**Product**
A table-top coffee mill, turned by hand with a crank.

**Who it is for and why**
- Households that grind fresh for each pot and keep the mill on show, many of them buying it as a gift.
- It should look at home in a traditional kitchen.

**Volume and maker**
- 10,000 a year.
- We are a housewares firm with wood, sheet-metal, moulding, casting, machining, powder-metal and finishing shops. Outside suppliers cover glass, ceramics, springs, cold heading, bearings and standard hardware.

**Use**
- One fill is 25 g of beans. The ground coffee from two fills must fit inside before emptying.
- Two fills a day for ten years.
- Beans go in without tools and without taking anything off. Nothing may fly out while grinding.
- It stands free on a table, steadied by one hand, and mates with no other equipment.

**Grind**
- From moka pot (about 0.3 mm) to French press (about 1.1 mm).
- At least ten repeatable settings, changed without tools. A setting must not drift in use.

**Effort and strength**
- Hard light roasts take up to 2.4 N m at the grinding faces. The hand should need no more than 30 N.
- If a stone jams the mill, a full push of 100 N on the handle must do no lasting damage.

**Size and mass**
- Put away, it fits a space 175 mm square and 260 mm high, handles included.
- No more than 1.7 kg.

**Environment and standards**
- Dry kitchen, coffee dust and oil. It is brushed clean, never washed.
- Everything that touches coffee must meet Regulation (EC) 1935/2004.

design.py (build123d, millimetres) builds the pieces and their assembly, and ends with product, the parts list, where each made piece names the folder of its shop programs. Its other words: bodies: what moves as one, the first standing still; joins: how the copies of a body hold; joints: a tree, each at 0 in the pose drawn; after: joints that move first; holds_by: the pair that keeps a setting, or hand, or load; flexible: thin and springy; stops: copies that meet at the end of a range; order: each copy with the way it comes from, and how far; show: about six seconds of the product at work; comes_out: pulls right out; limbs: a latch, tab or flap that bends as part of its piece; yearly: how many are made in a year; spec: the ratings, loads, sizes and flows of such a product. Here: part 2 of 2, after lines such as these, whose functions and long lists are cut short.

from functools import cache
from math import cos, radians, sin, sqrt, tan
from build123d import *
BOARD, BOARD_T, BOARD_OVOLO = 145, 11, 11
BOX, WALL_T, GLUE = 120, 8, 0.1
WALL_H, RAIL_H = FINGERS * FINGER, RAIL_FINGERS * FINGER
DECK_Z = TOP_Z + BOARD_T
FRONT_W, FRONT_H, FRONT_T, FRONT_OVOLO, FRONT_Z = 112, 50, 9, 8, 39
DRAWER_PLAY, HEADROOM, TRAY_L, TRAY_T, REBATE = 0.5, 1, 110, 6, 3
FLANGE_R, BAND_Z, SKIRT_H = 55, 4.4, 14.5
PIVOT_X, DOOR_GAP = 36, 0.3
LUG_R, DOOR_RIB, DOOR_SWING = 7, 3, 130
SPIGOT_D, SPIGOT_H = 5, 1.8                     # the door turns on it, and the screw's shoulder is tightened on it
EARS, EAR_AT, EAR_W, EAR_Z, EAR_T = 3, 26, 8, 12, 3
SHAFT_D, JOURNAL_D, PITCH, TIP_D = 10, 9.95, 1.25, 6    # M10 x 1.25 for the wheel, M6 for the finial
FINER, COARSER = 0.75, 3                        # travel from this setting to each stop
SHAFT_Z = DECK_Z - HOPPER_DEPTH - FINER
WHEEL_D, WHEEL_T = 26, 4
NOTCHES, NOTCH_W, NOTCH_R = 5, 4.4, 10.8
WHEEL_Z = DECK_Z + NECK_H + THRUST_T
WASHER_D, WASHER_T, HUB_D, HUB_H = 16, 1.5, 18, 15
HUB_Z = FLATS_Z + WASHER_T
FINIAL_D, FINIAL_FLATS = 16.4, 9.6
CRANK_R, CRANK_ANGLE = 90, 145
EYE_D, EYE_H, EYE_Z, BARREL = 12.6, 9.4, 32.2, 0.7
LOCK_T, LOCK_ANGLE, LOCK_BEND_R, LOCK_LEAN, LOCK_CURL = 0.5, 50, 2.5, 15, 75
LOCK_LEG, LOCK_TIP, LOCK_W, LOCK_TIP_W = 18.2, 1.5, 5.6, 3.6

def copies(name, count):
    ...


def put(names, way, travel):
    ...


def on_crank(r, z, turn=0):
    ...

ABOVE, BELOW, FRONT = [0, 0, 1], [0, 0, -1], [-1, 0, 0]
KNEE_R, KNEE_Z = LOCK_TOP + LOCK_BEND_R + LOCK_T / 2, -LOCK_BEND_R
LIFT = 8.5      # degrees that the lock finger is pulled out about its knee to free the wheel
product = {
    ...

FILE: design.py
    "joins": [
        *[[side, other, "glue"] for side in copies("Side wall", 2) for other in ("Back wall-1", "Front rail-1", "Base board-1", "Top board-1")],
        *[[f"Dowel-{k + 1}", other, "glue"] for k in range(4) for other in (f"Side wall-{k % 2 + 1}", "Top board-1")],
        *[[guide, side, "glue"] for guide, side in zip(copies("Drawer guide", 2), copies("Side wall", 2))],
        *[[side, end, "glue"] for side in copies("Tray side", 2) for end in ("Tray front-1", "Tray back-1")],
        *[[nail, "Front rail-1", "press"] for nail in copies("Badge pin", 2)],      # nailed into pilot holes
        ["Drawer front-1", "Tray front-1", "glue"],
        ["Drawer knob-1", "Drawer front-1", "glue"],
        ["Drawer knob-1", "Tray front-1", "glue"],
        *[[bush, "Dome-1", "press"] for bush in copies("Bush", 2)],
        *[["Cone pin-1", other, "press"] for other in ("Shaft-1", "Cone burr-1")],
        ["Knob pin-1", "Crank-1", "stake"],
    ],
    "joints": [
        # The shaft runs in the dome's two bushes and hangs from the wheel; the lock finger makes the two turn as one
        {"name": "crank", "type": "hinge", "on": "box", "moves": "wheel", "at": [0, 0, WHEEL_Z], "axis": ABOVE},
        {"name": "grind", "type": "screw", "on": "wheel", "moves": "spindle", "at": [0, 0, WHEEL_Z], "axis": ABOVE, "pitch": PITCH,
         "range": [-360 * COARSER / PITCH, 360 * FINER / PITCH], "after": {"finger": LIFT}, "holds_by": ["Lock finger-1", "Adjusting wheel-1"]},
        {"name": "knob", "type": "hinge", "on": "spindle", "moves": "knob", "at": on_crank(CRANK_R, SHAFT_Z + HUB_Z + EYE_Z + EYE_H), "axis": ABOVE},
        {"name": "door", "type": "hinge", "on": "box", "moves": "door", "at": [PIVOT_X, 0, DECK_Z + SKIRT_H], "axis": ABOVE,
         "range": [0, DOOR_SWING], "holds_by": ["Wave washer-1", "Bean door-1"]},
        {"name": "drawer", "type": "slide", "on": "box", "moves": "drawer", "at": [-BOX / 2, 0, FRONT_Z], "axis": FRONT, "range": [0, TRAY_L], "comes_out": True},
    ],
    "limbs": [{"name": "finger", "of": "Lock finger-1", "box": [[FINIAL_D / 2, -LOCK_W, -2 * LOCK_LEG], [WHEEL_D, LOCK_W, KNEE_Z]],
               "at": on_crank(KNEE_R, SHAFT_Z + HUB_Z + HUB_H + KNEE_Z, LOCK_ANGLE), "axis": on_crank(1, 0, LOCK_ANGLE - 90), "range": [0, LIFT]}],
    "stops": [
        {"joint": "grind", "at": 360 * FINER / PITCH, "between": ["Cone burr-1", "Ring burr-1"]},
        {"joint": "grind", "at": -360 * COARSER / PITCH, "between": ["Crank washer-1", "Adjusting wheel-1"]},
        {"joint": "door", "at": 0, "between": ["Bean door-1", "Dome-1"]},
        {"joint": "door", "at": DOOR_SWING, "between": ["Bean door-1", "Dome-1"]},
        {"joint": "drawer", "at": 0, "between": ["Drawer front-1", "Front rail-1"]},
    ],
    "order": [
        {"put": ["Base board-1"]},
        {"group": "walls", "steps": [{"put": ["Side wall-2"]}, put(["Back wall-1", "Front rail-1"], [0, -1, 0], 20), put("Side wall-1", [0, -1, 0], 20),
                                     put("Drawer guide-1", [0, 1, 0], 20), put("Drawer guide-2", [0, -1, 0], 20)]},
        put("@walls", ABOVE, 20),
        put(copies("Base screw", 4), BELOW, 30),
        put(copies("Dowel", 4), ABOVE, 20),
        put("Top board-1", ABOVE, 20),
        put("Badge-1", FRONT, 20),
        put(copies("Badge pin", 2), FRONT, 20),
        {"group": "works", "steps": [{"put": ["Shaft-1"]}, put("Cone burr-1", BELOW, 40), put("Cone pin-1", on_crank(1, 0, 90), 25),
                                     put("Ring burr-1", ABOVE, 135), put("Hopper-1", ABOVE, 125), put(copies("Ring screw", EARS), BELOW, 20)]},
        put("@works", ABOVE, 60),
        put(copies("Hopper bolt", 4), ABOVE, 30),
        # Washers and nuts go in through the drawer's opening
        *[{"put": copies(name, 4), "path": [[0, 0, -WALL_H / 2 - 10], [-BOX, 0, 0]]} for name in ("Hopper washer", "Hopper nut")],
        {"group": "bearing", "steps": [{"put": ["Dome-1"]}, put("Bush-1", BELOW, 20), put("Bush-2", ABOVE, 30)]},
        put("@bearing", ABOVE, 100),
        put(copies("Dome screw", 4), ABOVE, 20),
        put("Thrust washer-1", ABOVE, 50),
        put("Adjusting wheel-1", ABOVE, 50),
        {"put": ["Bean door-1"], "path": [[0, 0, 2 * SPIGOT_H], [0, -60, 0]]},
        put("Wave washer-1", ABOVE, 15),
        put("Door screw-1", ABOVE, 20),
        put("Crank washer-1", ABOVE, 40),
        {"group": "handle", "steps": [{"put": ["Crank-1"]}, put("Crank knob-1", ABOVE, 20), put("Knob pin-1", ABOVE, 50)]},
        put("@handle", ABOVE, 40),
        put("Lock finger-1", ABOVE, 60),
        put("Finial-1", ABOVE, 20),
        {"group": "drawer", "steps": [{"put": ["Tray floor-1"]}, put("Tray side-1", [0, 1, 0], 15), put("Tray side-2", [0, -1, 0], 15),
                                      put("Tray back-1", [1, 0, 0], 15), put("Tray front-1", FRONT, 15), put("Drawer front-1", FRONT, 15), put("Drawer knob-1", FRONT, 25)]},
        put("@drawer", FRONT, 125),
    ],
    "spec": {
        "size": [None, BOARD, 235],
        "grams": 1400,
        "loads": [{"on": "Crank knob-1", "newtons": 100, "way": on_crank(1, 0, -90)}, {"joint": "crank", "newton_metres": 9}],
    },
    "show": [
        {"move": {"finger": LIFT}, "seconds": 0.3},
        {"move": {"crank": -360 / NOTCHES, "grind": 360 / NOTCHES}, "seconds": 0.5},
        {"move": {"finger": 0}, "seconds": 0.2},
        {"move": {"door": 90}, "seconds": 0.7},
        {"move": {"door": 0}, "seconds": 0.6},
        {"move": {"crank": -720 - 360 / NOTCHES, "knob": 720}, "seconds": 2.4, "steady": True},
        {"move": {"drawer": 75}, "seconds": 0.9},
        {"move": {"drawer": 0}, "seconds": 0.6},
    ],
}
